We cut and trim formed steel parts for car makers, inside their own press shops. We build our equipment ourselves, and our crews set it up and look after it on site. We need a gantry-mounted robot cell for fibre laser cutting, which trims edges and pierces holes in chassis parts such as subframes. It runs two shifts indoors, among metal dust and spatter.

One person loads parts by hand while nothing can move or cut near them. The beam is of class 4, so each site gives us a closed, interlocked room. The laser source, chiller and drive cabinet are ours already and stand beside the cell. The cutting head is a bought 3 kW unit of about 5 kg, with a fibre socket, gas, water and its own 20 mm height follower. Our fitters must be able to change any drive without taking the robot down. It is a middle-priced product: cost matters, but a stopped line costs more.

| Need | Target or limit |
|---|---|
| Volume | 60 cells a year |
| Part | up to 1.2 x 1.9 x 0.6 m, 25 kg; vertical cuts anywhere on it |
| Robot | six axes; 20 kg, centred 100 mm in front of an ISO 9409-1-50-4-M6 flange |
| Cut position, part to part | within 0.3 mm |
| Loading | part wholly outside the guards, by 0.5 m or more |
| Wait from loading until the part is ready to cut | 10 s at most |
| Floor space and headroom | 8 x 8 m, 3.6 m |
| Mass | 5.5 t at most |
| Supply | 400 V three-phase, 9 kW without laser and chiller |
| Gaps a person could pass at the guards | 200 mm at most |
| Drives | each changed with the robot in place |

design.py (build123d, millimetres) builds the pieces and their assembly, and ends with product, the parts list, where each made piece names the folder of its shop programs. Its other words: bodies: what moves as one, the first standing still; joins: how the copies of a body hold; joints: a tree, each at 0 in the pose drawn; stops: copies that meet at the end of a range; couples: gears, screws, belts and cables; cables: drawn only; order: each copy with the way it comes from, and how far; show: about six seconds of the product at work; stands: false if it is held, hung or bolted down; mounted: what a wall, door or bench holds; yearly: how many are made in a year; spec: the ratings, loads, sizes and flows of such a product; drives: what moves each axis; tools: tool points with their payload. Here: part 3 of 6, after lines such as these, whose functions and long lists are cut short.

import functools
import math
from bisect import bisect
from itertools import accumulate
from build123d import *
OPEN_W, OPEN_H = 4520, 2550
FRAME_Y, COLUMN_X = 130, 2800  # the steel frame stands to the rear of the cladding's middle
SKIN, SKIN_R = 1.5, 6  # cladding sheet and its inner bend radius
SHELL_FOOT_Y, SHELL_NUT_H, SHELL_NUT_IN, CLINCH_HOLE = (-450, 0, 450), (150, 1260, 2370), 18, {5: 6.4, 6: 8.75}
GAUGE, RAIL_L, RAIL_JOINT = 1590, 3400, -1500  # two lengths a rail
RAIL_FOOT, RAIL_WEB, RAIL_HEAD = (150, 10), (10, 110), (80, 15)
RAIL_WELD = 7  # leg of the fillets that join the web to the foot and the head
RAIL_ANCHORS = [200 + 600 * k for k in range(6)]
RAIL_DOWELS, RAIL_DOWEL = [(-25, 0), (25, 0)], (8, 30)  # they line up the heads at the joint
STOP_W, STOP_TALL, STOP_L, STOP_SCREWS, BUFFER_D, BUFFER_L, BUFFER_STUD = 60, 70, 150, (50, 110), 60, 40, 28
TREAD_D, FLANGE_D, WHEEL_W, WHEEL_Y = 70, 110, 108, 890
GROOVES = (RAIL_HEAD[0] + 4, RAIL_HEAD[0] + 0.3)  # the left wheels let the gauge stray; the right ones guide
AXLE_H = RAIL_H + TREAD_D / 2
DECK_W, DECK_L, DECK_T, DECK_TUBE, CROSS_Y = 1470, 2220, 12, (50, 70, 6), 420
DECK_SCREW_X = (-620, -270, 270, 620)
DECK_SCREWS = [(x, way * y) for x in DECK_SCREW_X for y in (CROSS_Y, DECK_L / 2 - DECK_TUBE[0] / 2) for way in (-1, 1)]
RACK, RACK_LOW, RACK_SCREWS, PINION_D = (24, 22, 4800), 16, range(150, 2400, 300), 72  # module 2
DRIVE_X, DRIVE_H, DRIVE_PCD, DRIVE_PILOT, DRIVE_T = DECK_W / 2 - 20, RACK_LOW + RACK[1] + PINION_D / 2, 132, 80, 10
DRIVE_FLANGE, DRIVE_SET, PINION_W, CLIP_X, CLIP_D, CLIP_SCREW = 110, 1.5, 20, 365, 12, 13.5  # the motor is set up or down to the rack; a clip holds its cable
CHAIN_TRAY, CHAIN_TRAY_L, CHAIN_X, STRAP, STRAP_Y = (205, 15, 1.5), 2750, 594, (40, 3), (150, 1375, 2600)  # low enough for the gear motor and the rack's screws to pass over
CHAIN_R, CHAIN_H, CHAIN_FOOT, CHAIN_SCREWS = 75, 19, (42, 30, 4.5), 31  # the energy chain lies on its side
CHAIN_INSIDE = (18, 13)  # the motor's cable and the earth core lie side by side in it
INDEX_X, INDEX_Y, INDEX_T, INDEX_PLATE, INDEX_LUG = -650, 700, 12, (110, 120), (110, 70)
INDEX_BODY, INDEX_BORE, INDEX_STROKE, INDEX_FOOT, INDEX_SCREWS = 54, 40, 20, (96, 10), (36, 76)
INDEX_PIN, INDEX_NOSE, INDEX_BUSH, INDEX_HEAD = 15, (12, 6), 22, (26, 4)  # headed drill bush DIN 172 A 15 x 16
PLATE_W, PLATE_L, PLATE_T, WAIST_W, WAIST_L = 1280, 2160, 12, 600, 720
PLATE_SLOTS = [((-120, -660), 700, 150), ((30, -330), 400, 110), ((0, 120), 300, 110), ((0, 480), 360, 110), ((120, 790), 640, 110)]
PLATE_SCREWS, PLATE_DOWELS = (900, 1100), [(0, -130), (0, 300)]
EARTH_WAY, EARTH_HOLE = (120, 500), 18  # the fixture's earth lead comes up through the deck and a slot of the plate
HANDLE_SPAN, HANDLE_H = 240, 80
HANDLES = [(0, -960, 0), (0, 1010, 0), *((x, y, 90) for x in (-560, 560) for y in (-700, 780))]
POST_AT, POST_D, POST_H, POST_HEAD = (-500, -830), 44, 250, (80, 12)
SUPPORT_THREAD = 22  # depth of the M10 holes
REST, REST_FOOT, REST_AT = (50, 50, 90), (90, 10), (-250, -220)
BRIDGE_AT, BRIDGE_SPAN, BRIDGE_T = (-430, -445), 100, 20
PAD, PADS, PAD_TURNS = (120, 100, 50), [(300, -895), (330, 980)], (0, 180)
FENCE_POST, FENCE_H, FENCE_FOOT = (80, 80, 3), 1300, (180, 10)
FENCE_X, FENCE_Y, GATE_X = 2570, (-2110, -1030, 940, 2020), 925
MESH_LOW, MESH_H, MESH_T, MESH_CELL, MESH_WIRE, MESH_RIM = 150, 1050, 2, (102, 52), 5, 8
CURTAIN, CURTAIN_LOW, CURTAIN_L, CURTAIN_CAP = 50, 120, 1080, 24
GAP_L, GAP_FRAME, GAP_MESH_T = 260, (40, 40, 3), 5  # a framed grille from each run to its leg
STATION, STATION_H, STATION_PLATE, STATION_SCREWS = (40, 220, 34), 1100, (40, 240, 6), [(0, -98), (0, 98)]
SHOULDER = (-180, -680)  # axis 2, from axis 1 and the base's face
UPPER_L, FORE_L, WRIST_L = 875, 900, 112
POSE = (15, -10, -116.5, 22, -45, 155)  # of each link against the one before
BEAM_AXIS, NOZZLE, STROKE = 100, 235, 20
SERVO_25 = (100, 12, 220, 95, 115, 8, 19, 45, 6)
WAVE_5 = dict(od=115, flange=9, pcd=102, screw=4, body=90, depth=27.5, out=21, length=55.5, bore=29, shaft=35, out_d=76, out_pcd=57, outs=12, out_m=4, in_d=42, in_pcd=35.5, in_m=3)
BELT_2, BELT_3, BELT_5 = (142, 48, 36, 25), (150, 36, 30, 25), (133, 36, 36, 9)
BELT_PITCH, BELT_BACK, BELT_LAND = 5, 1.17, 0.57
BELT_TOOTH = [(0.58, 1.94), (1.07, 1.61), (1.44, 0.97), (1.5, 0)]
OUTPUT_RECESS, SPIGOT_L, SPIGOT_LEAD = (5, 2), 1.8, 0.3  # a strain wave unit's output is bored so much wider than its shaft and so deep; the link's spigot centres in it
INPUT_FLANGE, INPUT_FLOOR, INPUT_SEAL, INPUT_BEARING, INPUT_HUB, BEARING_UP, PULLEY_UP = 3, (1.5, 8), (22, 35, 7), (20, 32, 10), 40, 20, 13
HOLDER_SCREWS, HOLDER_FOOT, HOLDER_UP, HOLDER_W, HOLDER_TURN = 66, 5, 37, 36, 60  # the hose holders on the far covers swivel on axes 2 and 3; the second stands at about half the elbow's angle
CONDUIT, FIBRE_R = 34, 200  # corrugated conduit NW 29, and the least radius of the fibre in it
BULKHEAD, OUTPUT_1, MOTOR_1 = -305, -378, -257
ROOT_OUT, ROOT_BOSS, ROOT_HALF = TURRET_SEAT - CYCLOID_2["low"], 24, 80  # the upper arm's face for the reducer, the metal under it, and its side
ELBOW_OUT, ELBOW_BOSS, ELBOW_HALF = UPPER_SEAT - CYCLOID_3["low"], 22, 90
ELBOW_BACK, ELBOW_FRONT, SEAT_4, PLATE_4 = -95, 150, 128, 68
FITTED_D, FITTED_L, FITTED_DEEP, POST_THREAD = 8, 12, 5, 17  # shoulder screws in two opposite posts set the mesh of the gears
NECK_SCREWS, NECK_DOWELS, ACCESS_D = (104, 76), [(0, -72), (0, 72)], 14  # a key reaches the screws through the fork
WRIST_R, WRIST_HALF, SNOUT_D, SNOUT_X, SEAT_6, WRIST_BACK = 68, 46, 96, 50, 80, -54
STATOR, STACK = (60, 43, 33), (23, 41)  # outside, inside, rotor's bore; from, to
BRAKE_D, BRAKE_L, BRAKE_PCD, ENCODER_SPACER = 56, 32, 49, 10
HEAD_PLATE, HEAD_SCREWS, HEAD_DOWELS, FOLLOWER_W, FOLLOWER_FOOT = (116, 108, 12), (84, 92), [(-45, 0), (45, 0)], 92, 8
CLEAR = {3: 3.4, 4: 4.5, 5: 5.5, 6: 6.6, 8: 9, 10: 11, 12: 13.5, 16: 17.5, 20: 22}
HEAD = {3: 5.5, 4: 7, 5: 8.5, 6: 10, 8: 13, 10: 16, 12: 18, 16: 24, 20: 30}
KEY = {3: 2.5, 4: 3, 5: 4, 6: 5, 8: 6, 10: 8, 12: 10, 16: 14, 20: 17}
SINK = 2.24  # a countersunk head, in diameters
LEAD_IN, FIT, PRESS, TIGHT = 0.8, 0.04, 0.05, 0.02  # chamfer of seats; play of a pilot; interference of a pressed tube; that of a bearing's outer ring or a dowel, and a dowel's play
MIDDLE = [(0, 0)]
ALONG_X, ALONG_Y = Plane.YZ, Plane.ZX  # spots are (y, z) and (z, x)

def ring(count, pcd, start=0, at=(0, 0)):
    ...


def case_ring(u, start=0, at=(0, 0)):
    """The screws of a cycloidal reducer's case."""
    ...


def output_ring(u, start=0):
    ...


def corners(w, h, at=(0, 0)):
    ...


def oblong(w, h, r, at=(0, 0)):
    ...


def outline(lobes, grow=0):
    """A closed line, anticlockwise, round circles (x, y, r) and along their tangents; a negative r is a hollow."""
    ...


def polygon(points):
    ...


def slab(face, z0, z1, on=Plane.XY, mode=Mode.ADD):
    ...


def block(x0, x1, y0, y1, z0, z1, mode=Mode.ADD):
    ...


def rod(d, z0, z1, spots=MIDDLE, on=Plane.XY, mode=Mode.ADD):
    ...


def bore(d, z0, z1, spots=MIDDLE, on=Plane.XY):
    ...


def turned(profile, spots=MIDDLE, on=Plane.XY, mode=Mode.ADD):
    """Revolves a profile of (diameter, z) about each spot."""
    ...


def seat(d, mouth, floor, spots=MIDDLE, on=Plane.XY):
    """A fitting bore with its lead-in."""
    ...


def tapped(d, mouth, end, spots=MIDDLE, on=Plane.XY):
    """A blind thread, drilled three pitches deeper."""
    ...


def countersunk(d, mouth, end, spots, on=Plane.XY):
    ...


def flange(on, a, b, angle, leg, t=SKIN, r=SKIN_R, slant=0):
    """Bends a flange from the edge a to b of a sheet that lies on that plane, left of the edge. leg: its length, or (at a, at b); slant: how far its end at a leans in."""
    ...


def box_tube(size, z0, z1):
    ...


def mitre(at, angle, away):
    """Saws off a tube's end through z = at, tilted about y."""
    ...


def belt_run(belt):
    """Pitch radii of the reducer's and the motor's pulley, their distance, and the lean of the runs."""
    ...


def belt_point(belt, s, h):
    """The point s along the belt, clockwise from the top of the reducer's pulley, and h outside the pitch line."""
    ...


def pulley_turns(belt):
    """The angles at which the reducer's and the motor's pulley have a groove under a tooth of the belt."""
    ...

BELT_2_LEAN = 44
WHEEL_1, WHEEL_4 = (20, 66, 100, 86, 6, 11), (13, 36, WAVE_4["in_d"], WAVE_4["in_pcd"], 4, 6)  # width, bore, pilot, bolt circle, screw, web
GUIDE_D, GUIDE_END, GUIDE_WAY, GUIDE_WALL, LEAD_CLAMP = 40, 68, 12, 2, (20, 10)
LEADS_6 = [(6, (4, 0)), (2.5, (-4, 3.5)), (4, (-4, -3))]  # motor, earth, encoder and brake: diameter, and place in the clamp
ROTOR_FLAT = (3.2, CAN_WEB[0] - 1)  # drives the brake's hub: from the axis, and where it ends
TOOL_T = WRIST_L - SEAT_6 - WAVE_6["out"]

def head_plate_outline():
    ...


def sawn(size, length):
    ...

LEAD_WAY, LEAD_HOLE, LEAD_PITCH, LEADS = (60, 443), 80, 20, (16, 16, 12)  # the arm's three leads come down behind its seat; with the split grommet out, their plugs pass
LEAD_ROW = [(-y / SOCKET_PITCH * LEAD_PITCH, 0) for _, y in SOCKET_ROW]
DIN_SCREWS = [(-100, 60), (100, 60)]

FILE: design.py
# ================================================================ track, trolley and fixture
ANCHOR_SPOTS = [(z, x) for z in RAIL_ANCHORS for x in (-52, 52)]  # M10 countersunk screws in drop-in anchors lie flush, so that the drive passes over them


def make_rail_foot():
    """The three bars of a rail run along z from the joint, with y up. They are welded in a jig, straightened, and levelled on shims."""
    with BuildPart() as bar:
        slab(polygon(corners(*RAIL_FOOT)), 0, RAIL_L)
        countersunk(10, RAIL_FOOT[1] / 2, -RAIL_FOOT[1] / 2, ANCHOR_SPOTS, ALONG_Y)
    return bar.part


def make_rail_web():
    with BuildPart() as bar:
        slab(polygon(corners(*RAIL_WEB)), 0, RAIL_L)
    return bar.part


RACK_TAPS = [(RACK_LOW + 9 - RAIL_FOOT[1] - RAIL_WEB[1] / 2, z) for z in RACK_SCREWS]


def make_rack_web():
    with BuildPart() as bar:
        slab(polygon(corners(*RAIL_WEB)), 0, RAIL_L)
        bore(6, -10, 10, RACK_TAPS, ALONG_X)
    return bar.part


STOP_TAPS = [(RAIL_L - STOP_L + at, 0) for at in STOP_SCREWS]


def make_rail_head():
    with BuildPart() as bar:
        slab(polygon(corners(*RAIL_HEAD)), 0, RAIL_L)
        bore(12, -10, 10, STOP_TAPS, ALONG_Y)
        bore(RAIL_DOWEL[0], 0, RAIL_DOWEL[1] / 2 + 1, RAIL_DOWELS)
    return bar.part


CHAIN_END = ring(2, CHAIN_SCREWS, 0, (CHAIN_R, CROSS_Y))  # the fixed end's screws, at the middle of the travel
STRAP_L = GAUGE / 2 - RAIL_FOOT[0] / 2 - CHAIN_X + CHAIN_TRAY[0] / 2
TOW_X, TOW_LOW, TOW_BAR = CHAIN_X - CHAIN_R, CHAIN_H + 6, (45, 20)
TOW_L = AXLE_H - DECK_TUBE[1] / 2 - TOW_LOW


def make_chain_tray():
    """Its floor lies on z = 0; y runs from the rails' joint."""
    w, h, t = CHAIN_TRAY
    r = 2 * t
    x = w / 2 - t - r
    with BuildPart() as tray:
        slab(polygon([(-x, 0), (x, 0), (x, CHAIN_TRAY_L), (-x, CHAIN_TRAY_L)]), 0, t)
        flange(Plane.XY, (x, 0), (x, CHAIN_TRAY_L), 90, h - t - r, t, r)
        flange(Plane.XY, (-x, CHAIN_TRAY_L), (-x, 0), 90, h - t - r, t, r)
        bore(CLINCH_HOLE[5], 0, t, CHAIN_END)
    return tray.part


def make_tray_strap():
    with BuildPart() as strap:
        slab(polygon(corners(STRAP_L, STRAP[0], (-STRAP_L / 2, 0))), 0, STRAP[1])
    return strap.part


def make_tow_bar():
    with BuildPart() as bar:
        slab(polygon(corners(*TOW_BAR)), 0, TOW_L)
        tapped(5, 0, 10, ring(2, CHAIN_SCREWS))
    return bar.part


LUG_LOW, LUG_END = AXLE_H - DECK_TUBE[1] / 2 - INDEX_T, 30
INDEX_H = LUG_LOW - INDEX_STROKE  # of the cylinder, over its plate


def make_index_plate():
    """It is welded to the edge of the rail's foot. Its holes are marked through the cylinder, with the pin in the trolley's bush."""
    w, length = INDEX_PLATE
    with BuildPart() as plate:
        slab(outline(oblong(w, length, 6, ((RAIL_FOOT[0] - GAUGE + w) / 2 - INDEX_X, 0))), 0, INDEX_T)
        bore(6, 0, INDEX_T, corners(*INDEX_SCREWS))
    return plate.part


def make_index_lug():
    """It is welded under the trolley's left side, and then reamed."""
    length, w = INDEX_LUG
    with BuildPart() as lug:
        slab(outline(oblong(length, w, 8, (LUG_END - length / 2, 0))), 0, INDEX_T)
        seat(INDEX_BUSH - TIGHT, 0, INDEX_T)
    return lug.part


STOP_BEVEL, STOP_SINK = 15, 24
STOP_SIDE = [(0, 0), (STOP_L, 0), (STOP_L, STOP_TALL - STOP_BEVEL), (STOP_L - STOP_BEVEL, STOP_TALL), (0, STOP_TALL)]


def make_end_stop():
    """y runs from the buffer to the rail's end."""
    with BuildPart() as stop:
        slab(polygon(STOP_SIDE), -STOP_W / 2, STOP_W / 2, ALONG_X)
        bore(CLEAR[12], 0, STOP_TALL, [(0, y) for y in STOP_SCREWS])
        bore(20, STOP_TALL - STOP_SINK, STOP_TALL, [(0, y) for y in STOP_SCREWS])
        tapped(10, 0, BUFFER_STUD + 2, [(TREAD_D / 2, 0)], ALONG_Y)
    return stop.part


AXLE_SPOTS, WHEEL_BEARING, SLEEVE_D, SLEEVE_OUT = [(0, -WHEEL_Y), (0, WHEEL_Y)], (25, 52, 15), 36, 3


def make_trolley_side():
    half = DECK_L / 2 - DECK_TUBE[0] / 2
    with BuildPart() as tube:
        box_tube(DECK_TUBE, -half - 50, half + 50)
        mitre(-half, 45, -1)
        mitre(half, -45, 1)
        bore(SLEEVE_D, -40, 40, AXLE_SPOTS, ALONG_X)
    return tube.part


def make_trolley_end():
    half = DECK_W / 2 - DECK_TUBE[0] / 2
    with BuildPart() as tube:
        box_tube(DECK_TUBE, -half - 50, half + 50)
        mitre(-half, 45, -1)
        mitre(half, -45, 1)
        bore(6, 25, 40, [(x, 0) for x in DECK_SCREW_X], ALONG_Y)
    return tube.part


CROSS_HALF = DECK_W / 2 - DECK_TUBE[0]


def make_trolley_cross_tube():
    with BuildPart() as tube:
        box_tube(DECK_TUBE, -CROSS_HALF, CROSS_HALF)
        bore(5, -25, -40, [(CLIP_X + CLIP_SCREW, 0)], ALONG_Y)
        bore(6, 25, 40, [(x, 0) for x in DECK_SCREW_X], ALONG_Y)
    return tube.part


DRIVE_SCREWS = ring(4, DRIVE_PCD, 45)


def make_drive_bracket():
    top = AXLE_H - DECK_TUBE[1] / 2 - DRIVE_H
    with BuildPart() as bracket:
        slab(polygon([(-64, -60), (64, -60), (90, top), (-90, top)]), 0, DRIVE_T)
        for (x, y), d in ((MIDDLE[0], DRIVE_PILOT + 0.5), *((spot, 7.5) for spot in DRIVE_SCREWS)):
            slab(outline([(x, y + way * DRIVE_SET, d / 2) for way in (-1, 1)]), 0, DRIVE_T, mode=Mode.SUBTRACT)
    return bracket.part


def make_drive_clamp():
    """The gear motor's screws draw it against the bracket; the pinion passes through it."""
    with BuildPart() as plate:
        slab(outline(oblong(DRIVE_FLANGE, DRIVE_FLANGE, 8)), 0, DRIVE_T)
        bore(PINION_D + 6, 0, DRIVE_T)
        bore(6, 0, DRIVE_T, DRIVE_SCREWS)
    return plate.part


PINION_AT = GAUGE / 2 - RAIL_WEB[0] / 2 - RACK[0] - DRIVE_X  # from the gearbox's flange
HOOD_T, HOOD_FLAT, HOOD_LEG, HOOD_TOP, HOOD_GAP = 2, 72, 63.5, 42.5, RAIL_WELD + 4


def make_pinion_hood():
    """Its top lies on z = 0; y runs from the clamp toward the rail's web. The gap there clears the weld under the head, and is too narrow for a finger."""
    x, y = HOOD_FLAT / 2, PINION_AT + RACK[0] - HOOD_GAP - 2 * DRIVE_T
    with BuildPart() as hood:
        slab(polygon([(-x, 0), (x, 0), (x, y), (-x, y)]), 0, HOOD_T)
        flange(Plane.XY, (x, 0), (x, y), 90, HOOD_LEG, HOOD_T)
        flange(Plane.XY, (-x, y), (-x, 0), 90, HOOD_LEG, HOOD_T)
    return hood.part


def make_deck():
    with BuildPart() as deck:
        slab(outline(oblong(DECK_W, DECK_L, 6)), 0, DECK_T)
        countersunk(6, DECK_T, 0, DECK_SCREWS)
        bore(8, 0, DECK_T, corners(*PLATE_SCREWS))
        bore(12 - TIGHT, 0, DECK_T, PLATE_DOWELS)
        bore(EARTH_HOLE, 0, DECK_T, [EARTH_WAY])
    return deck.part


def wheel_profile(groove):
    (_, od, width), rim = WHEEL_BEARING, (WHEEL_W - groove) / 2
    half = [(od - 6, width), (od - TIGHT, width), (od - TIGHT, LEAD_IN), (od + 2 * LEAD_IN, 0), (FLANGE_D - 2, 0), (FLANGE_D, 1), (FLANGE_D, rim - 4), (TREAD_D + 6, rim - 1), (TREAD_D, rim)]
    return half + [(d, WHEEL_W - z) for d, z in half[::-1]]


def make_trolley_wheel():
    with BuildPart() as wheel:
        turned(wheel_profile(GROOVES[0]))
    return wheel.part


def make_guide_wheel():
    with BuildPart() as wheel:
        turned(wheel_profile(GROOVES[1]))
    return wheel.part


AXLE_D, AXLE_OUT, AXLE_IN = WHEEL_BEARING[0], GAUGE / 2 - WHEEL_W / 2 - DECK_W / 2, -DECK_TUBE[0] - SLEEVE_OUT  # from the frame's outer face to the wheel, and to the sleeve's inner end
AXLE_END, AXLE_TAIL, AXLE_TAP = AXLE_OUT + WHEEL_W + 0.1, AXLE_IN - 29, 22
AXLE = [(0, AXLE_TAIL), (17, AXLE_TAIL), (20, AXLE_TAIL + 1.5), (20, AXLE_IN + 3), (AXLE_D - 2, AXLE_IN + 3), (AXLE_D - FIT, AXLE_IN + 4), (AXLE_D - FIT, SLEEVE_OUT),
        (32, SLEEVE_OUT), (32, AXLE_OUT), (AXLE_D, AXLE_OUT), (AXLE_D, AXLE_END - 1), (AXLE_D - 2, AXLE_END), (0, AXLE_END)]


def make_axle_sleeve():
    """It is welded through both walls of the frame, and takes the pull of the axle's nut."""
    with BuildPart() as sleeve:
        rod(SLEEVE_D - 0.1, AXLE_IN, SLEEVE_OUT)
        bore(AXLE_D, AXLE_IN, SLEEVE_OUT)
    return sleeve.part


def make_wheel_axle():
    with BuildPart() as axle:
        turned(AXLE)
        tapped(10, AXLE_END, AXLE_END - AXLE_TAP)
    return axle.part


def handle_screws():
    return [ring(2, HANDLE_SPAN, turn, (x, y))[k] for x, y, turn in HANDLES for k in (0, 1)]


PAD_TAPS = [(-35, 0), (35, 0)]
PAD_SCREWS = [(x + dx, y) for x, y in PADS for dx, _ in PAD_TAPS]
RESTS = [*ring(2, BRIDGE_SPAN, 0, BRIDGE_AT), REST_AT]

def make_fixture_plate():
    x, y, waist_x, waist_y, r = PLATE_W / 2, PLATE_L / 2, WAIST_W / 2, WAIST_L / 2, 60
    side = [(x - r, r - y, r), (x - r, -waist_y - r, r), (waist_x + r, r - waist_y, -r), (waist_x + r, waist_y - r, -r), (x - r, waist_y + r, r), (x - r, y - r, r)]
    with BuildPart() as plate:
        slab(outline(side + [(-a, -b, c) for a, b, c in side]), 0, PLATE_T)
        for at, w, h in PLATE_SLOTS:
            slab(outline([(at[0] + way * (w - h) / 2, at[1], h / 2) for way in (-1, 1)]), 0, PLATE_T, mode=Mode.SUBTRACT)
        bore(CLEAR[8], 0, PLATE_T, corners(*PLATE_SCREWS))
        bore(12 + TIGHT, 0, PLATE_T, PLATE_DOWELS)
        bore(8, 0, PLATE_T, handle_screws())
        countersunk(10, 0, PLATE_T, [POST_AT, *RESTS, *PAD_SCREWS])
    return plate.part


SUPPORT_POST = [(0, 0), (POST_HEAD[0] - 2, 0), (POST_HEAD[0], 1), POST_HEAD, (POST_D, POST_HEAD[1] + 4), (POST_D, POST_H - POST_HEAD[1] - 4), (POST_HEAD[0], POST_H - POST_HEAD[1]),
                (POST_HEAD[0], POST_H - 1), (POST_HEAD[0] - 2, POST_H), (15.8, POST_H), (15.8, POST_H + 12), (10, POST_H + 18), (0, POST_H + 18)]


def make_support_post():
    with BuildPart() as post:
        turned(SUPPORT_POST)
        tapped(10, 0, SUPPORT_THREAD)
    return post.part


def make_rest_block():
    with BuildPart() as rest:
        slab(polygon(corners(*REST[:2])), 0, REST[2])
        tapped(10, 0, SUPPORT_THREAD)
    return rest.part


def bridge_arch():
    """It is open below."""
    return outline(oblong(REST[2], BRIDGE_SPAN - REST[0], 10, (REST[2] / 2 - BRIDGE_T, 0)))


def make_rest_bridge():
    with BuildPart() as rest:
        slab(polygon(corners(BRIDGE_SPAN + REST[0], REST[1])), 0, REST[2])
        slab(bridge_arch(), -REST[1], REST[1], ALONG_Y, Mode.SUBTRACT)
        tapped(10, 0, SUPPORT_THREAD, ring(2, BRIDGE_SPAN))
    return rest.part


def make_rest_foot():
    w, t = REST_FOOT
    with BuildPart() as foot:
        slab(outline(oblong(w, w, 6)), 0, t)
        bore(CLEAR[10], 0, t)
    return foot.part


KNOB_AT = (0, -25)


def make_clamp_pad():
    with BuildPart() as pad:
        slab(polygon(corners(*PAD[:2])), 0, PAD[2])
        tapped(10, 0, SUPPORT_THREAD, PAD_TAPS)
        tapped(10, PAD[2], PAD[2] - SUPPORT_THREAD, [KNOB_AT])
    return pad.part


# ================================================================ fence
POST_CAP_T = 3
POST_L = FENCE_H - FENCE_FOOT[1] - POST_CAP_T
CURTAIN_SCREWS = [CURTAIN_CAP / 2, CURTAIN_L - CURTAIN_CAP / 2]
GATE_HOLES = [(0, CURTAIN_LOW - FENCE_FOOT[1] + h) for h in CURTAIN_SCREWS]


def make_fence_post():
    return sawn(FENCE_POST, POST_L)


def make_gate_post():
    with BuildPart() as post:
        box_tube(FENCE_POST, 0, POST_L)
        bore(9, 30, 45, GATE_HOLES, ALONG_X)
    return post.part


def make_post_foot():
    w, t = FENCE_FOOT
    with BuildPart() as foot:
        slab(outline(oblong(w, w, 12)), 0, t)
        bore(12, 0, t, corners(w - 44, w - 44) + MIDDLE)
    return foot.part


def make_post_cap():
    with BuildPart() as cap:
        slab(outline(oblong(FENCE_POST[0] - 1, FENCE_POST[1] - 1, 5.5)), 0, POST_CAP_T)
    return cap.part


def make_station_plate():
    w, h, t = STATION_PLATE
    with BuildPart() as plate:
        slab(outline(oblong(w, h, 4)), 0, t)
        bore(5, 0, t, STATION_SCREWS)
    return plate.part


def mesh(length, t=MESH_T, high=MESH_H):
    """Openings in a brick pattern."""
    rows, count = int((high - 2 * MESH_RIM + MESH_WIRE) / MESH_CELL[1] + 0.5), round(length / MESH_CELL[0])
    w, h = (length - 2 * MESH_RIM + MESH_WIRE) / count, (high - 2 * MESH_RIM + MESH_WIRE) / rows
    holes = []
    for row in range(rows):
        bars = [k * w for k in range(count + 1)] if row % 2 else [0, *((k + 0.5) * w for k in range(count)), count * w]
        holes += [polygon(corners(b - a - MESH_WIRE, h - MESH_WIRE, (MESH_RIM + (a + b - MESH_WIRE) / 2, MESH_RIM + (row + 0.5) * h - MESH_WIRE / 2))).outer_wire() for a, b in zip(bars, bars[1:])]
    with BuildPart() as panel:
        extrude(Face(polygon(corners(length, high, (length / 2, high / 2))).outer_wire(), holes), amount=t, dir=(0, 0, 1), clean=False)
    return panel.part


def make_side_mesh():
    return mesh(FENCE_Y[1] - FENCE_Y[0] - FENCE_POST[0])


def make_rear_mesh():
    return mesh(FENCE_X - GATE_X - FENCE_POST[0])


GAP_RAIL_L, GAP_STILE_L = GAP_L - GAP_FRAME[0] / 2, MESH_H - GAP_FRAME[0]  # to the middle of the mitres


def make_gap_rail():
    """It stands square on the post."""
    with BuildPart() as tube:
        box_tube(GAP_FRAME, 0, GAP_RAIL_L + 50)
        mitre(GAP_RAIL_L, -45, 1)
    return tube.part


def make_gap_stile():
    half = GAP_STILE_L / 2
    with BuildPart() as tube:
        box_tube(GAP_FRAME, -half - 50, half + 50)
        mitre(-half, 45, -1)
        mitre(half, -45, 1)
    return tube.part


def make_gap_mesh():
    """It is welded to the post, the two rails and the stile."""
    return mesh(GAP_L - GAP_FRAME[0], GAP_MESH_T, MESH_H - 2 * GAP_FRAME[0])


# ================================================================ bought parts
def hexagon(across):
    return polygon(ring(6, across / math.cos(math.pi / 6)))


@functools.cache
def make_screw(standard, d, length):
    tip = min(0.6, 0.12 * d)
    shank = [(0, -length), (d - 2 * tip, -length), (d, tip - length)]
    button = {6: 10.5, 8: 14, 10: 17.5}.get(d, 1.9 * d)
    head, top, key = {"ISO4762": ([(d, 0), (HEAD[d], 0), (HEAD[d], 0.9 * d), (HEAD[d] - 0.15 * d, d)], d, KEY[d]),
                      "ISO7380": ([(d, 0), (button, 0), (button, 0.08 * d), (0.88 * button, 0.25 * d), (0.66 * button, 0.43 * d), (0.45 * button, 0.55 * d)], 0.55 * d, {4: 2.5, 5: 3, 6: 4, 8: 5, 10: 6}.get(d)),
                      "ISO10642": ([(d, -0.62 * d), (SINK * d, 0)], 0, {4: 2.5, 6: 4, 10: 6}.get(d)),
                      "ISO4026": ([(d, 0)], 0, d / 2)}[standard]
    with BuildPart() as screw:
        turned(shank + head + [(0, top)])
        slab(hexagon(key), top - (0.55 if standard == "ISO4762" else 0.4) * d, top, mode=Mode.SUBTRACT)
    return screw.part


def make_nut(d, across, high, collar=0):
    """collar: the height of a lock nut's insert."""
    with BuildPart() as nut:
        slab(hexagon(across), 0, high)
        rod(across - 2, 0, high + collar)
        bore(d, 0, high + collar)
    return nut.part


def make_ring(inner, outer, high):
    """A washer, a spacer, or one ring of a bearing."""
    with BuildPart() as part:
        rod(outer, 0, high)
        bore(inner, 0, high)
    return part.part


def make_turned(profile):
    with BuildPart() as part:
        turned(profile)
    return part.part


BUFFER = [(0, -BUFFER_STUD), (8.5, -BUFFER_STUD), (10, 1 - BUFFER_STUD), (10, 0), (BUFFER_D, 0), (BUFFER_D, BUFFER_L - 8), (BUFFER_D - 12, BUFFER_L), (0, BUFFER_L)]
NIPPLE = [(2, -5.5), (10, -5.5), (10, 0), (12, 0), (12, 3), (6, 4), (5.5, 7), (6.5, 8.5), (5, 10.5), (2, 10.5)]
DRAIN_PLUG = [(0, -6), (9, -6), (10, -5.5), (10, 0), (14, 0), (14, 3), (0, 3)]
SOCKET = [(0, -12), (32, -12), (32, 0), (42, 0), (42, 5), (34, 5), (34, 26), (27, 26), (27, 12), (0, 12)]
EARTH_STUD = [(0, 0), (14, 0), (14, 1.5), (12, 1.5), (12, 3), (9, 3), (9, 7), (5, 7), (5, 12), (0, 12)]
DECK_GROMMET = [(13, -1), (EARTH_HOLE - 1, -1), (EARTH_HOLE + 0.5, 1), (EARTH_HOLE + 0.5, DECK_T), (23, DECK_T), (23, DECK_T + 2), (13, DECK_T + 2)]
GLAND = [(20, -12), (32, -12), (32, 0), (40, 0), (40, 7), (34, 7), (34, 12), (39, 12), (39, 26), (30, 32), (20, 32)]
STOP_BUTTON = [(0, -48), (21, -48), (21, -10), (22, -10), (22, 0), (30, 0), (30, 8), (22, 8), (22, 18), (40, 20), (40, 27), (28, 33), (0, 34)]
CLINCH_NUT = [(6, -0.9), (8.7, -0.9), (8.7, 0), (11, 0), (11, 4), (6, 4)]
SMALL_CLINCH_NUT = [(5, -0.9), (6.35, -0.9), (6.35, 0), (8.7, 0), (8.7, 2), (5, 2)]
NIPPLE_CAP = [(11.8, 0), (24, 0), (24, 21), (20, 24), (0, 24), (0, 11), (7, 11), (7, 4.5), (11.8, 3.5)]
CONDUIT_GLAND = [(30, -12), (40, -12), (40, 0), (50, 0), (50, 8), (46, 8), (46, 36), (CONDUIT, 36), (CONDUIT, 6), (30, 6)]
FITTED_SCREW = [(0, -FITTED_L - 11), (5, -FITTED_L - 11), (6, -FITTED_L - 10.5), (6, -FITTED_L), (FITTED_D - 1, -FITTED_L), (FITTED_D - TIGHT, 0.5 - FITTED_L), (FITTED_D - TIGHT, 0), (13, 0), (13, 5.5), (0, 5.5)]
ACCESS_PLUG = [(0, -6), (ACCESS_D - 1, -6), (ACCESS_D + 0.5, -5), (ACCESS_D + 0.5, 0), (0, 0)]
END_WASHER = (6.4, 30, 2)
TRIM_STUD = [(0, 0), (6, 0), (6, 11.4), (4.8, 12), (0, 12)]
RIVET_NUT_BODY, RIVET_NUT_HEAD, RIVET_NUT_HT, RIVET_NUT_L, RIVET_NUT_TL, RIVET_NUT_NECK = 8.9, 9.9, 0.6, 14.5, 6.5, 7.2
CERAMIC = [(8, -206), (26, -206), (24, -218), (8, -218)]
NOZZLE_TIP = [(8, -218), (24, -218), (24, -222), (4, -NOZZLE), (1.5, -NOZZLE)]
PLUG = [(0, 0), (16, 0), (28, 14), (28, 70), (22, 70), (22, 82), (0, 82)]
HOLE_PLUG = [(0, -5), (6, -5), (7, -4), (7, 0), (0, 0)]
KEY_CYLINDER = [(0, -13), (30, -13), (34, -11), (34, -5), (0, -5)]


def make_dowel(d, length):
    return make_turned([(0, 0), (0.8 * d, 0), (d, 0.1 * d), (d, length - 0.1 * d), (0.8 * d, length), (0, length)])


def diamond(d, z0, z1):
    slab(polygon(corners(2 * d, 2 * d)) - polygon([(0.8 * d, 0), (0, 0.4 * d), (-0.8 * d, 0), (0, -0.4 * d)]), z0, z1, mode=Mode.SUBTRACT)


def make_diamond_pin(d, length, head):
    """Its head is relieved, and bears only toward +x and -x."""
    dowel = make_dowel(d, length)
    with BuildPart() as pin:
        add(dowel)
        diamond(d, length - head, length)
    return pin.part


def make_drain_plug():
    with BuildPart() as screw:
        turned(DRAIN_PLUG)
        slab(hexagon(5), -2, 3, mode=Mode.SUBTRACT)
    return screw.part


def make_fitted_screw():
    with BuildPart() as screw:
        turned(FITTED_SCREW)
        slab(hexagon(4), 2.2, 5.5, mode=Mode.SUBTRACT)
    return screw.part


def make_earth_lug():
    with BuildPart() as lug:
        slab(outline([(0, 0, 4), (7, 0, 2)]), 0, 0.8)
        rod(4, 6, 16, [(0, 2)], ALONG_X)
        bore(4.3, 0, 0.8)
    return lug.part


PLUG_OUTLET = (-45, 70)  # of an angled plug, from its socket


def make_angled_plug():
    with BuildPart() as plug_body:
        turned([(0, 13), (26.8, 13), (26.8, 26), (34, 26), (34, 12), (40, 12), (40, 40), (28, 44), (28, PLUG_OUTLET[1] + 12), (22, PLUG_OUTLET[1] + 15), (0, PLUG_OUTLET[1] + 15)])
        rod(24, PLUG_OUTLET[0], 0, [(0, PLUG_OUTLET[1])], ALONG_X)
    return plug_body.part


def make_hose_holder():
    """Its split ring locks in the conduit's ribs and swivels on its foot; drawn as one piece, with the conduit along x"""
    with BuildPart() as holder:
        slab(outline(oblong(HOLDER_W, HOLDER_SCREWS + 16, 8)), 0, HOLDER_FOOT)
        rod(24, 0, HOLDER_UP)
        rod(CONDUIT + 16, -HOLDER_W / 2, HOLDER_W / 2, [(0, HOLDER_UP)], ALONG_X)
        bore(CONDUIT, -HOLDER_W / 2, HOLDER_W / 2, [(0, HOLDER_UP)], ALONG_X)
        bore(CLEAR[5], 0, HOLDER_FOOT, ring(2, HOLDER_SCREWS, 90))
    return holder.part


def make_chain_bracket():
    """The chain leaves it toward -y."""
    w, length, t = CHAIN_FOOT
    with BuildPart() as bracket:
        block(-w / 2, w / 2, -length / 2, length / 2, 0, t)
        slab(polygon(corners(CHAIN_INSIDE[0] + 3, length)), 0, CHAIN_H)
        slab(outline(oblong(*CHAIN_INSIDE[::-1], 2, (CHAIN_H / 2, 0))), -length, length, ALONG_Y, Mode.SUBTRACT)
        bore(CLEAR[5], 0, t, ring(2, CHAIN_SCREWS))
    return bracket.part


INDEX_BUSH_SIDE = [(INDEX_PIN + 3, -INDEX_HEAD[1]), (INDEX_HEAD[0], -INDEX_HEAD[1]), (INDEX_HEAD[0], 0), (INDEX_BUSH, 0), (INDEX_BUSH, INDEX_T - 1), (INDEX_BUSH - 1, INDEX_T), (INDEX_PIN, INDEX_T), (INDEX_PIN, 2 - INDEX_HEAD[1])]
INDEX_PISTON = (36, 50)  # as it stands with the pin out
INDEX_VALVE, INDEX_PORTS = (-INDEX_BODY / 2 - 18, -INDEX_BODY / 2, -20, 20, 20, 85), (32, 72)  # on the rail's side; the heights of its air inlet and its socket


def make_index_cylinder():
    """Its foot lies on z = 0; the pin's guide stands over the piston's room."""
    with BuildPart() as case:
        slab(outline(oblong(INDEX_BODY, INDEX_FOOT[0], 5)), 0, INDEX_FOOT[1])
        slab(outline(oblong(INDEX_BODY, INDEX_BODY, 5)), 0, INDEX_H)
        block(*INDEX_VALVE)
        bore(CLEAR[6], 0, INDEX_FOOT[1], corners(*INDEX_SCREWS))
        bore(INDEX_BORE, INDEX_PISTON[0] - INDEX_STROKE, INDEX_PISTON[1])
        bore(INDEX_PIN, INDEX_PISTON[1], INDEX_H)
    return case.part


def make_index_pin(relieved=False):
    """A relieved one bears only toward +x and -x."""
    d, (low, high), tip = INDEX_PIN - 0.03, INDEX_PISTON, INDEX_H + INDEX_STROKE
    with BuildPart() as pin:
        turned([(0, low), (INDEX_BORE - 0.2, low), (INDEX_BORE - 0.2, high), (d, high), (d, tip - INDEX_NOSE[1]), (INDEX_NOSE[0], tip), (0, tip)])
        if relieved:
            diamond(INDEX_PIN, INDEX_H + 2, tip)
    return pin.part


STATION_SEAT = 25


def make_control_station():
    """From the top: the stop button, the trolley's two hold-to-run buttons, and the reset button."""
    w, h, t = STATION
    with BuildPart() as station:
        slab(outline(oblong(w, h, 5)), 0, t)
        turned([(0, t), (22, t), (22, t + 10), (38, t + 12), (38, t + 18), (26, t + 23), (0, t + 24)], [(0, 62)])
        rod(24, t, t + 6, [(0, y) for y in (10, -28, -66)])
        bore(CLEAR[5], 0, t, STATION_SCREWS)
        bore(10, STATION_SEAT, t, STATION_SCREWS)
    return station.part


def make_door_pivot():
    with BuildPart() as screw:
        turned([(0, -9), (5, -9), (6, -8.5), (6, 0), (8, 0), (8, 4), (13, 4), (13, 7.1), (0, 7.1)])
        block(-7, 7, -0.8, 0.8, 5.6, 7.1, Mode.SUBTRACT)
    return screw.part


def make_grommet(hole, inner, od, lip, panel=SKIN):
    """The panel lies on z = 0."""
    return make_turned([(inner, -lip), (od, -lip), (od, 0), (hole, 0), (hole, panel), (od, panel), (od, panel + lip), (inner, panel + lip)])


def make_soffit_grommet():
    blind = make_grommet(LEAD_HOLE, 0, LEAD_HOLE + 8, 4)
    with BuildPart() as grommet:
        add(blind)
        for d, spot in zip(LEADS, LEAD_ROW):
            bore(d, -10, 10, [spot])
    return grommet.part


def make_seal(d, od, w):
    return make_turned([(d + 3, 0), (od, 0), (od, w), (od - 3, w), (od - 3, 2), (d + 6, 2), (d + 6, w - 1), (d + 2, w - 1), (d, w - 3), (d + 3, w - 6)])


def make_o_ring(d, cord):
    with BuildPart() as o_ring:
        Torus((d + cord) / 2, cord / 2)
    return o_ring.part


FITTING_H = 19


def make_tube_fitting():
    """Its release collar is drawn as one with it"""
    with BuildPart() as fitting:
        slab(hexagon(12), 0, 4)
        turned([(0, -5), (5, -5), (6, -4.5), (6, 0), (11.8, 0), (11.8, 16.5), (10, 16.5), (10, FITTING_H), (0, FITTING_H)])
        bore(3, -5, 2)
        bore(6.2, 2, FITTING_H)
    return fitting.part


def make_servo_case(size):
    """The flange's face lies on z = 0; behind the stator come the brake and the encoder's cap with its two plugs."""
    frame, t, length, pilot, pcd, screw, shaft = size[:7]
    half, cut, back = frame / 2, 0.28 * frame, 0.84 * length
    with BuildPart() as case:
        slab(outline(oblong(frame, frame, 0.06 * frame)), -t, 0)
        slab(polygon([p for i, j in ((1, 1), (-1, 1), (-1, -1), (1, -1)) for p in [(i * half, j * (half - cut)), (i * (half - cut), j * half)][::i * j]]), -back, -t)
        rod(0.68 * frame, -length + 6, -back)
        rod(0.18 * frame, -length, -back, [(-0.16 * frame, 0), (0.16 * frame, 0)])
        turned([(0, 0), (pilot, 0), (pilot, 2.5), (pilot - 1, 3), (0, 3)])
        bore(CLEAR[screw], -t, 0, ring(4, pcd, 45))
        bore(0.5 * frame + 0.9, -0.6 * length - 0.45, -t - 7.55)
        bore(shaft + 0.9, -back - 0.45, 3)
    return case.part


def shaft_key(shaft, key, z0, z1):
    block(0, shaft / 2 + key / 2 - 0.5, -key / 2, key / 2, z0, z1)


def make_servo_rotor(size):
    frame, t, length, _, _, _, shaft, out, key = size
    with BuildPart() as rotor:
        turned([(0, -0.84 * length), (shaft, -0.84 * length), (shaft, out - 0.8), (shaft - 1.6, out), (0, out)])
        rod(0.5 * frame, -0.6 * length, -t - 8)
        shaft_key(shaft, key, out / 3, out - 2)
    return rotor.part


def make_cycloid_case(u):
    hole = u["carrier"] + 0.9
    with BuildPart() as case:
        turned([(hole, 6), (u["body"] - 2, 6), (u["body"], 7), (u["body"], u["low"]), (u["od"], u["low"]), (u["od"], u["high"]), (u["body"], u["high"]), (u["body"], u["length"] - 2),
                (u["body"] - 2, u["length"] - 1), (hole, u["length"] - 1), (hole, 45), (hole + 12, 45), (hole + 12, 25), (hole, 25)])
        bore(u["screw"] if u["hollow"] else CLEAR[u["screw"]], u["low"], u["high"], case_ring(u))
    return case.part


def make_cycloid_output(u):
    with BuildPart() as carrier:
        turned([(0, 0), (u["carrier"] - 1.6, 0), (u["carrier"], 0.8), (u["carrier"], u["length"]), (0, u["length"])])
        rod(u["carrier"] + 12, 25.45, 44.55)
        bore(CLEAR[u["bolt"]], 0, u["length"], output_ring(u))
        bore(HEAD[u["bolt"]] + 2, u["length"] - u["bolt"] - 1, u["length"], output_ring(u))
        if u["hollow"]:
            bore(u["hollow"], 0, 8)
            bore(u["hollow"] + 12.9, 8, u["length"])
            bore(WHEEL_1[2] + 0.9, u["length"] - 9.45, u["length"])
            bore(u["hollow"] + 30.9, 20, 40)
        else:
            bore(INPUT_SEAL[0] + 0.9, 12, u["length"])
            bore(44.9, 20, 40)
    return carrier.part


PULLEY_W, CUP_D, CUP_DEEP = BELT_2[3] + 5, INPUT_HUB + 3, BEARING_UP + INPUT_BEARING[2] + 1 - PULLEY_UP
CUP_SCREW = (CUP_DEEP + PULLEY_W) / 2
INPUT_END, INPUT_TAP = PULLEY_UP + PULLEY_W - 0.5, 16
INPUT_KEY = (6, 12, -3, 3, PULLEY_UP + CUP_DEEP + 0.5, INPUT_END - 1)


def make_cycloid_input(u):
    with BuildPart() as shaft:
        if u["hollow"]:
            rod(u["hollow"] + 12, 8.45, u["length"])
            rod(u["hollow"] + 30, 20.45, 39.55)
            rod(WHEEL_1[2], u["length"] - 9, u["length"] + 5)
            bore(u["hollow"], 0, u["length"] + 5)
            bore(6, u["length"] - 7, u["length"] + 5, ring(6, WHEEL_1[3]))
        else:
            back, (neck, _, width), end = u["length"], INPUT_BEARING, SERVO_25[6]
            steps = [(INPUT_SEAL[0], BEARING_UP - 1.5), (INPUT_SEAL[0] - 0.6, BEARING_UP), (neck, BEARING_UP), (neck, BEARING_UP + width - 1), (end, BEARING_UP + width - 0.2), (end, INPUT_END - 0.5), (end - 1, INPUT_END), (0, INPUT_END)]
            turned([(0, 12.45), (INPUT_SEAL[0], 12.45), *((d, back + z) for d, z in steps)])
            rod(44, 20.45, 39.55)
            block(*INPUT_KEY[:4], *(back + z for z in INPUT_KEY[4:]), Mode.SUBTRACT)
            tapped(6, back + INPUT_END, back + INPUT_END - INPUT_TAP)
    return shaft.part


def make_wave_housing(u):
    top, low = u["out"] - 1, -u["depth"]
    with BuildPart() as case:
        turned([(u["shaft"] + 0.9, low), (u["body"] - 1.6, low), (u["body"], low + 0.8), (u["body"], 0), (u["od"], 0), (u["od"], u["flange"]), (u["body"], u["flange"]), (u["body"], top - 0.8),
                (u["body"] - 1.6, top), (u["out_d"] + 0.9, top), (u["out_d"] + 0.9, 2), (u["shaft"] + 0.9, 2)])
        bore(u["screw"] + 0.5, 0, u["flange"], ring(12, u["pcd"]))
    return case.part


def make_wave_output(u):
    with BuildPart() as disc:
        turned([(u["shaft"] + 0.9, 2.3), (u["out_d"], 2.3), (u["out_d"], u["out"] - 0.5), (u["out_d"] - 1, u["out"]), (u["shaft"] + 0.9, u["out"])])
        bore(u["shaft"] + OUTPUT_RECESS[0], u["out"] - OUTPUT_RECESS[1], u["out"])
        bore(u["out_m"], u["out"] - 1.5 * u["out_m"], u["out"], ring(u["outs"], u["out_pcd"]))
    return disc.part


def make_wave_input(u):
    low = u["out"] + 1 - u["length"]
    with BuildPart() as shaft:
        turned([(u["bore"], low), (u["in_d"], low), (u["in_d"], -u["depth"] - 0.4), (u["shaft"], -u["depth"] - 0.4), (u["shaft"], u["out"] + 1), (u["bore"], u["out"] + 1)])
        bore(u["in_m"], low, low + 4.5, ring(6, u["in_pcd"]))
    return shaft.part


def make_belt(belt):
    r1, r2, centres, _ = belt_run(belt)
    half = [(s, -BELT_LAND - depth) for s, depth in BELT_TOOTH]
    inside = [belt_point(belt, ((k + 0.5) * BELT_PITCH + s) % (belt[0] * BELT_PITCH), h) for k in range(belt[0]) for s, h in [(-s, h) for s, h in half[::-1]] + half]
    with BuildPart() as band:
        extrude(Face(outline([(0, 0, r1), (centres, 0, r2)], BELT_BACK).outer_wire(), [polygon(inside).outer_wire()]), amount=belt[3], dir=(0, 0, 1), clean=False)
    return band.part


def make_pulley(teeth, belt_width, flanges, servo=None, wave=None, cupped=False):
    """Keyed to a shaft like that servo's, or screwed to the input of that strain wave unit. The belt slides off one that has one flange."""
    r, width = teeth * BELT_PITCH / (2 * math.pi) - BELT_LAND - 0.05, belt_width + 5
    groove = [(-1.65, 0), (-1.5, 1.4), (-0.8, 2.16), (0.8, 2.16), (1.5, 1.4), (1.65, 0)]
    rim = [((r - depth) * math.cos(a := 2 * math.pi * k / teeth + s / r), (r - depth) * math.sin(a)) for k in range(teeth) for s, depth in groove]
    with BuildPart() as pulley:
        slab(polygon(rim), 0, width)
        for z in (0, width - 1.5)[:flanges]:
            rod(2 * r + 4.5, z, z + 1.5)
        if cupped:  # over the input cover's hub; its boss bears on the bearing's inner ring
            bore(CUP_D, 0, CUP_DEEP)
            rod(INPUT_BEARING[0] + 4, CUP_DEEP - 1, CUP_DEEP)
        if servo:
            bore(servo[6], 0, width)
            block(0, servo[6] / 2 + servo[8] / 2 - 0.2, -servo[8] / 2, servo[8] / 2, 0, width, Mode.SUBTRACT)
            bore(5, 0, r + 1, [(CUP_SCREW if cupped else width / 2, 0)], ALONG_Y)
        else:
            turned([(0, 0), (wave["in_d"], 0), (wave["in_d"], 5), (wave["bore"], 5), (wave["bore"], 11), (wave["in_d"] + 1, 11), (wave["in_d"] + 1, width), (0, width)], mode=Mode.SUBTRACT)
            bore(CLEAR[wave["in_m"]], 5, 11, ring(6, wave["in_pcd"]))
    return pulley.part


def make_stator():
    with BuildPart() as stack:
        rod(STATOR[0], *STACK)
        bore(STATOR[1], *STACK)
    return stack.part


def make_end_winding():
    return make_turned([(STATOR[1] + 2, 0), (STATOR[0] - 4, 0), (STATOR[0] - 4, 3), (STATOR[0] - 7, 4.5), (STATOR[1] + 4, 4.5), (STATOR[1] + 2, 3.5)])


def make_brake_body():
    """Flange, sleeves, armature and coil; it hangs from z = 0."""
    with BuildPart() as brake:
        rod(BRAKE_D, -BRAKE_L, 0)
        bore(42, -7.3, -3)
        bore(12, -BRAKE_L, 0)
        bore(3.2, -BRAKE_L, 0, ring(3, BRAKE_PCD, 90))
    return brake.part


def make_brake_disc():
    with BuildPart() as disc:
        rod(41, -7.15, -3.15)
        bore(8, -8, 0)
        block(ROTOR_FLAT[0], 5, -4, 4, -7.15, -3.15)
    return disc.part


def make_follower():
    """The head's fixed part: x is up the beam, z away from the flange."""
    low = HEAD_PLATE[2]
    with BuildPart() as case:
        slab(polygon(corners(170, FOLLOWER_W, (-10, 0))), low, 56)
        chamfer(case.edges().filter_by(Axis.X).group_by(Axis.Z)[-1], 8)
        turned([(0, 75), (40, 75), (40, 150), (34, 152), (34, 200), (0, 200)], [(0, 34)], ALONG_X)  # the follower's motor and its plug
        block(-60, 40, -20, 20, 38, 50, Mode.SUBTRACT)  # way of the carriage
        block(-60, 40, -12, 12, 50, 56, Mode.SUBTRACT)
        slab(head_plate_outline(), low, low + FOLLOWER_FOOT)
        bore(CLEAR[6], low, 56, corners(*HEAD_SCREWS))
        bore(12, low + FOLLOWER_FOOT, 56, corners(*HEAD_SCREWS))
        bore(6 + TIGHT, low, low + 9, HEAD_DOWELS)
    return case.part


BEAM_AT = [(0, BEAM_AXIS)]


def make_head_body():
    with BuildPart() as head:
        slab(outline(oblong(76, 82, 8, (0, BEAM_AXIS - 2))), -105, 85, ALONG_X)
        block(-50, 30, -19.9, 19.9, 38.1, 49.9)
        block(-50, 30, -11.9, 11.9, 49.9, 58)
        turned([(0, 85), (54, 85), (54, 108), (42, 112), (42, 150), (30, 153), (30, 176), (34, 177), (34, 192), (22, 198), (0, 198)], BEAM_AT, ALONG_X)  # collimator and QBH socket
        turned([(0, -105), (58, -105), (58, -128), (46, -132), (44, -150), (26, -196), (26, -206), (0, -206)], BEAM_AT, ALONG_X)
        for x in (55, -20, -85):  # fronts of the drawers for the windows and the focus lens
            block(x - 9, x + 9, -24, 24, BEAM_AXIS + 38, BEAM_AXIS + 44)
        for x in (65, -60):  # water and gas fittings, centring screws
            rod(12, -50, 50, [(BEAM_AXIS, x)], ALONG_Y)
        turned([(0, -206), (10, -206), (30, -130), (30, 140), (16, 150), (16, 198), (0, 198)], BEAM_AT, ALONG_X, Mode.SUBTRACT)
    return head.part


def make_lens():
    return make_turned([(0, -3.5), (14, -3), (30, -1.5), (30, 1.5), (14, 3), (0, 3.5)])


def make_gear_motor():
    """The planetary gearbox's flange lies on z = 0."""
    with BuildPart() as case:
        slab(outline(oblong(DRIVE_FLANGE, DRIVE_FLANGE, 8)), -10, 0)
        rod(90, -105, -10)
        slab(outline(oblong(80, 80, 12)), -245, -105)
        rod(60, -275, -245)
        rod(DRIVE_PILOT, 0, 4)
        bore(CLEAR[6], -10, 0, DRIVE_SCREWS)
        bore(22.9, -60.45, 4)
        bore(50.9, -60.45, -29.55)
    return case.part


def make_gear_motor_shaft():
    with BuildPart() as shaft:
        rod(22, -60, PINION_AT + PINION_W)
        rod(50, -60, -30)
        shaft_key(22, 6, PINION_AT, PINION_AT + PINION_W - 1)
    return shaft.part


def make_rack_pinion():  # keyed, and shrunk on at 150 C
    with BuildPart() as gear:
        rod(PINION_D - 0.6, 0, PINION_W)
        bore(22 - TIGHT, 0, PINION_W)
        block(0, 13.8, -3, 3, 0, PINION_W, Mode.SUBTRACT)
    return gear.part


RACK_SPOTS, RACK_CHAMFER = [(way * y, 9) for y in RACK_SCREWS for way in (-1, 1)], 2


def make_rack():
    """Bought in lengths that butt on a pitch; drawn as one bar up to the pitch line"""
    with BuildPart() as rack:
        block(-RACK[0], 0, -RACK[2] / 2, RACK[2] / 2, 0, RACK[1])
        chamfer(rack.edges().filter_by(Axis.Y).group_by(Axis.Z)[0], RACK_CHAMFER)  # it clears the weld on the rail's foot
        bore(CLEAR[6], -RACK[0], 0, RACK_SPOTS, ALONG_X)
        bore(11, -RACK[0], 8 - RACK[0], RACK_SPOTS, ALONG_X)
    return rack.part


def make_handle():
    x = HANDLE_SPAN / 2
    with BuildPart() as handle:
        slab(outline([(x + 14, 4, 4), (x - 14, HANDLE_H - 22, 22), (14 - x, HANDLE_H - 22, 22), (-x - 14, 4, 4)]), -16, 16, Plane.XZ)
        slab(outline([(x - 24, -10, 4), (x - 40, HANDLE_H - 30, 12), (40 - x, HANDLE_H - 30, 12), (24 - x, -10, 4)]), -16, 16, Plane.XZ, Mode.SUBTRACT)
        bore(CLEAR[8], 0, 20, [(-x, 0), (x, 0)])
        bore(15, 15, HANDLE_H, [(-x, 0), (x, 0)])
    return handle.part


def make_star_knob():
    with BuildPart() as knob:
        turned([(0, -20), (8.5, -20), (10, -19), (10, 0), (18, 0), (18, 15), (50, 19), (50, 31), (44, 34), (0, 34)])
        bore(14, 15, 34, ring(7, 54))
    return knob.part


CLIP_WALL, CLIP_LEGS = 2.3, 1.8


def make_cable_clip(d, screw):
    """The cable runs along y."""
    r = d / 2 + CLIP_WALL
    with BuildPart() as clip:
        block(0, screw + 6, -6, 6, 0, CLIP_LEGS)
        rod(2 * r, -7.2, 7.2, [(r, 0)], ALONG_Y)
        bore(d, -7.2, 7.2, [(r, 0)], ALONG_Y)
        bore(5.3, 0, CLIP_LEGS, [(screw, 0)])
    return clip.part


def make_lead_clamp():
    """It has a hole for each lead; its seat squeezes it onto the leads."""
    d, length = LEAD_CLAMP
    with BuildPart() as insert:
        rod(d + 1, 0, length)
        for lead, spot in LEADS_6:
            bore(lead, 0, length, [spot])
    return insert.part


def make_curtain_body():
    """A light curtain stands on z = 0 with its back on x = 0 and looks along +x."""
    with BuildPart() as case:
        slab(outline(oblong(CURTAIN - 2, CURTAIN, 6, (CURTAIN / 2 - 1, 0))), CURTAIN_CAP, CURTAIN_L - CURTAIN_CAP)
    return case.part


def make_rivet_nut():  # as sold: the collar that it folds behind the post's wall isn't drawn
    with BuildPart() as nut:
        Cylinder(RIVET_NUT_HEAD / 2, RIVET_NUT_HT, align=(Align.CENTER, Align.CENTER, Align.MIN))
        Cylinder(RIVET_NUT_BODY / 2, RIVET_NUT_L - RIVET_NUT_HT, align=(Align.CENTER, Align.CENTER, Align.MAX))
        chamfer(nut.faces().sort_by(Axis.Z)[0].edges(), 0.4)
        with Locations((0, 0, (RIVET_NUT_HT - RIVET_NUT_L) / 2 - 0.3)):
            with PolarLocations(RIVET_NUT_BODY / 2, 24):  # straight knurl
                Box(0.3, 0.06 * RIVET_NUT_BODY, RIVET_NUT_L - RIVET_NUT_HT - 0.6, mode=Mode.SUBTRACT)
        Cylinder(3, 3 * RIVET_NUT_L, mode=Mode.SUBTRACT)
        with Locations((0, 0, RIVET_NUT_HT - RIVET_NUT_L + RIVET_NUT_TL)):  # the neck that folds
            Cylinder(RIVET_NUT_NECK / 2, RIVET_NUT_L, align=(Align.CENTER, Align.CENTER, Align.MIN), mode=Mode.SUBTRACT)
    return nut.part


def make_curtain_cap():
    with BuildPart() as cap:
        slab(outline(oblong(CURTAIN + 2, CURTAIN + 4, 6, (CURTAIN / 2 + 1, 0))), -CURTAIN_CAP / 2, CURTAIN_CAP / 2)
        bore(CLEAR[6], 0, CURTAIN + 2, on=ALONG_X)
        bore(11, 14, CURTAIN + 2, on=ALONG_X)
    return cap.part


def make_box(x0, x1, y0, y1, z0, z1):
    with BuildPart() as part:
        block(x0, x1, y0, y1, z0, z1)
    return part.part


def make_din_rail():
    with BuildPart() as rail:
        top = [(13.5, 0), (13.5, 6.5), (17.5, 6.5), (17.5, 7.5), (12.5, 7.5), (12.5, 1)]
        slab(polygon(top + [(-y, z) for y, z in top[::-1]]), -130, 130, ALONG_X)
        bore(CLEAR[4], 0, 1, [(x, 0) for x, _ in DIN_SCREWS])
    return rail.part


def make_module(w, h, d):
    """A unit that clips on a 35 mm rail, with a row of terminals above and below."""
    with BuildPart() as module:
        block(-w / 2, w / 2, -h / 2, h / 2, 3, d)
        slab(polygon([(-17.6, 3), (17.6, 3), (17, 6), (17, 6.45), (17.6, 6.45), (17.6, 7.5), (-17.6, 7.5), (-17.6, 6.45), (-17, 6.45), (-17, 6)]), -w, w, ALONG_X, Mode.SUBTRACT)
        for way in (-1, 1):
            block(-w, w, way * (h / 2 - 12), way * h, d - 20, d, Mode.SUBTRACT)
    return module.part


TONGUE = (5, 8)  # it passes 0.5 behind the stop strip


def make_lock_body():
    with BuildPart() as lock:
        slab(outline(oblong(64, 196, 8, (0, 10))), -5, 0)
        rod(22, 0, 4.5)
        bore(10.2, -5, 4.5)
    return lock.part


def make_lock_knob():
    with BuildPart() as knob:
        slab(outline(oblong(34, 34, 6)), -17, -5.1)
        rod(10, -5.1, TONGUE[0])
        slab(polygon(corners(7, 7)), TONGUE[0], TONGUE[1] - 0.1)
        bore(4, -2, TONGUE[1])
    return knob.part


def make_lock_tongue():
    with BuildPart() as tongue:
        slab(outline([(0, 0, 11), (58, 0, 9)]), *TONGUE)
        slab(polygon(corners(7, 7)), *TONGUE, mode=Mode.SUBTRACT)
    return tongue.part


def member(rows, on):
    """A pressed box member through sections (along, x, y, size in x, size in y), in the plane's own axes."""
    add(Solid.make_loft([(on.offset(s) * outline(oblong(w, h, 0.3 * min(w, h), (u, v)))).outer_wire() for s, u, v, w, h in rows], ruled=True))

def make_workpiece(tower):
    """A car's front subframe, as it lies on the fixture plate."""
    with BuildPart() as part:
        member([(-680, -840, 345, 70, 16), (-560, -830, 340, 150, 40), (-400, -790, 335, 170, 50), (-100, -700, 325, 160, 70), (200, -620, 315, 170, 90), (330, -560, 280, 200, 130), (440, -520, 250, 150, 110)], ALONG_X)
        member([(-520, 860, 375, 110, 40), (-250, 850, 370, 150, 70), (100, 850, 345, 190, 100), (330, 900, 335, 200, 130), (610, 950, 335, 170, 140)], ALONG_X)
        member([(-640, 300, 230, 90, 190), (-350, 310, 230, 110, 220), (0, 315, 200, 100, 230), (400, 320, 210, 110, 190), (830, 340, 260, 80, 200)], ALONG_Y)
        member([(-760, 330, -380, 36, 130), (-300, 300, -400, 50, 150), (300, 320, -330, 56, 130), (850, 366, -300, 40, 140)], ALONG_Y)
        member([(-340, 160, 318, 150, 40), (0, 170, 330, 230, 50), (200, 170, 326, 200, 46)], ALONG_X)
        member([(REST_FOOT[1] + REST[2], -370, -340, 330, 320), (170, -380, -370, 470, 420), (290, -400, -420, 560, 470)], Plane.XY)  # the pan
        turned([(0, POST_H + 20), (16, POST_H + 20), (16, POST_H), (90, POST_H), (130, 335), (0, 335)], [POST_AT])
        member([(PAD[2] + 3, PADS[0][0], PADS[0][1] + 35, 90, 50), (130, 325, -740, 100, 110), (260, 335, -600, 110, 130)], Plane.XY)  # legs with their tabs
        member([(PAD[2] + 3, PADS[1][0], PADS[1][1] - 35, 100, 50), (150, 250, 925, 200, 70), (310, 130, 860, 330, 100)], Plane.XY)
        for (x, y), way in zip(PADS, (1, -1)):
            slab(outline(oblong(104, 120, 14, (x, y + way * 10))), PAD[2], PAD[2] + 6)
            bore(12, PAD[2], PAD[2] + 6, [(x, y + way * KNOB_AT[1])])
        member([(320, *tower[:2], 230, 200), (tower[2] - 40, *tower[:2], 150, 140), (tower[2], *tower[:2], 100, 100)], Plane.XY)  # the tower being cut
        member([(330, -290, 180, 90, 110), (430, -320, 180, 50, 70)], Plane.XY)
    return part.part


# ================================================================ places
def frame(origin, x, z):
    return Location(Plane(origin, x_dir=x, z_dir=z))


def spin(angle):
    return Rot(0, 0, angle)


def up(z):
    return Pos(0, 0, z)


def spread(place, spots, z=0, turn=Location()):
    return [place * Pos(x, y, z) * turn for x, y in spots]


def both(place, spots, z):
    """On the near and on the far side of a link."""
    return spread(place, spots, z) + spread(place, spots, -z, FLIP)


def point(place, x=0, y=0, z=0):
    return [round(v, 3) for v in (place * Pos(x, y, z)).position]


def heading(place, x=0, y=0, z=0):
    return [round(v, 6) for v in ((place * Pos(x, y, z)).position - place.position).normalized()]


X, Y, Z, FLIP, ONTO_X, ONTO_Y, HERE = (1, 0, 0), (0, 1, 0), (0, 0, 1), Rot(180, 0, 0), Location(ALONG_X), Location(ALONG_Y), Location()
SIDES = (-1, 1)
# The arm's links, from the base out
BASE = Pos(0, FRAME_Y, OPEN_H)
SWING = BASE * spin(POSE[0])
TUR = SWING * Rot(90, 0, 0)
UPP = TUR * Pos(*SHOULDER) * spin(POSE[1])
ELB = UPP * Pos(UPPER_L, 0) * spin(POSE[2])
FOR = ELB * Rot(POSE[3], 0, 0)
WRI = FOR * Pos(FORE_L, 0) * spin(POSE[4])
ROLL, BEND = ELB * ONTO_X, WRI * ONTO_X
TOOL = BEND * up(WRIST_L - TOOL_T) * spin(POSE[5])
HEAD_AT = TOOL * up(TOOL_T)
RAY = HEAD_AT * up(BEAM_AXIS) * ONTO_X
# Their drives
TURN_2, TURN_3, TURN_5 = ([lean + a for a in pulley_turns(belt)] for lean, belt in ((BELT_2_LEAN, BELT_2), (180, BELT_3), (180, BELT_5)))
BELT_2_AT = TUR * Pos(*SHOULDER) * spin(BELT_2_LEAN)
RED_1, RED_2, RED_3 = BASE * up(OUTPUT_1), BELT_2_AT * up(ROOT_OUT), UPP * Pos(UPPER_L, 0, ELBOW_OUT)
RED_4, RED_5, RED_6 = ROLL * up(SEAT_4), FOR * Pos(FORE_L, 0, WRIST_HALF + WAVE_5["out"]) * FLIP, BEND * up(SEAT_6) * spin(15)
OUT_1, OUT_2, OUT_3 = SWING * up(OUTPUT_1), UPP * up(ROOT_OUT), ELB * up(ELBOW_OUT)
OUT_4, OUT_5, OUT_6 = FOR * ONTO_X * up(SEAT_4), WRI * up(WRIST_HALF + WAVE_5["out"]) * FLIP, BEND * up(SEAT_6) * spin(POSE[5] + 22.5)
IN_2, IN_3, IN_5 = RED_2 * spin(TURN_2[0] - BELT_2_LEAN), RED_3 * spin(TURN_3[0]), RED_5 * spin(-TURN_5[0])
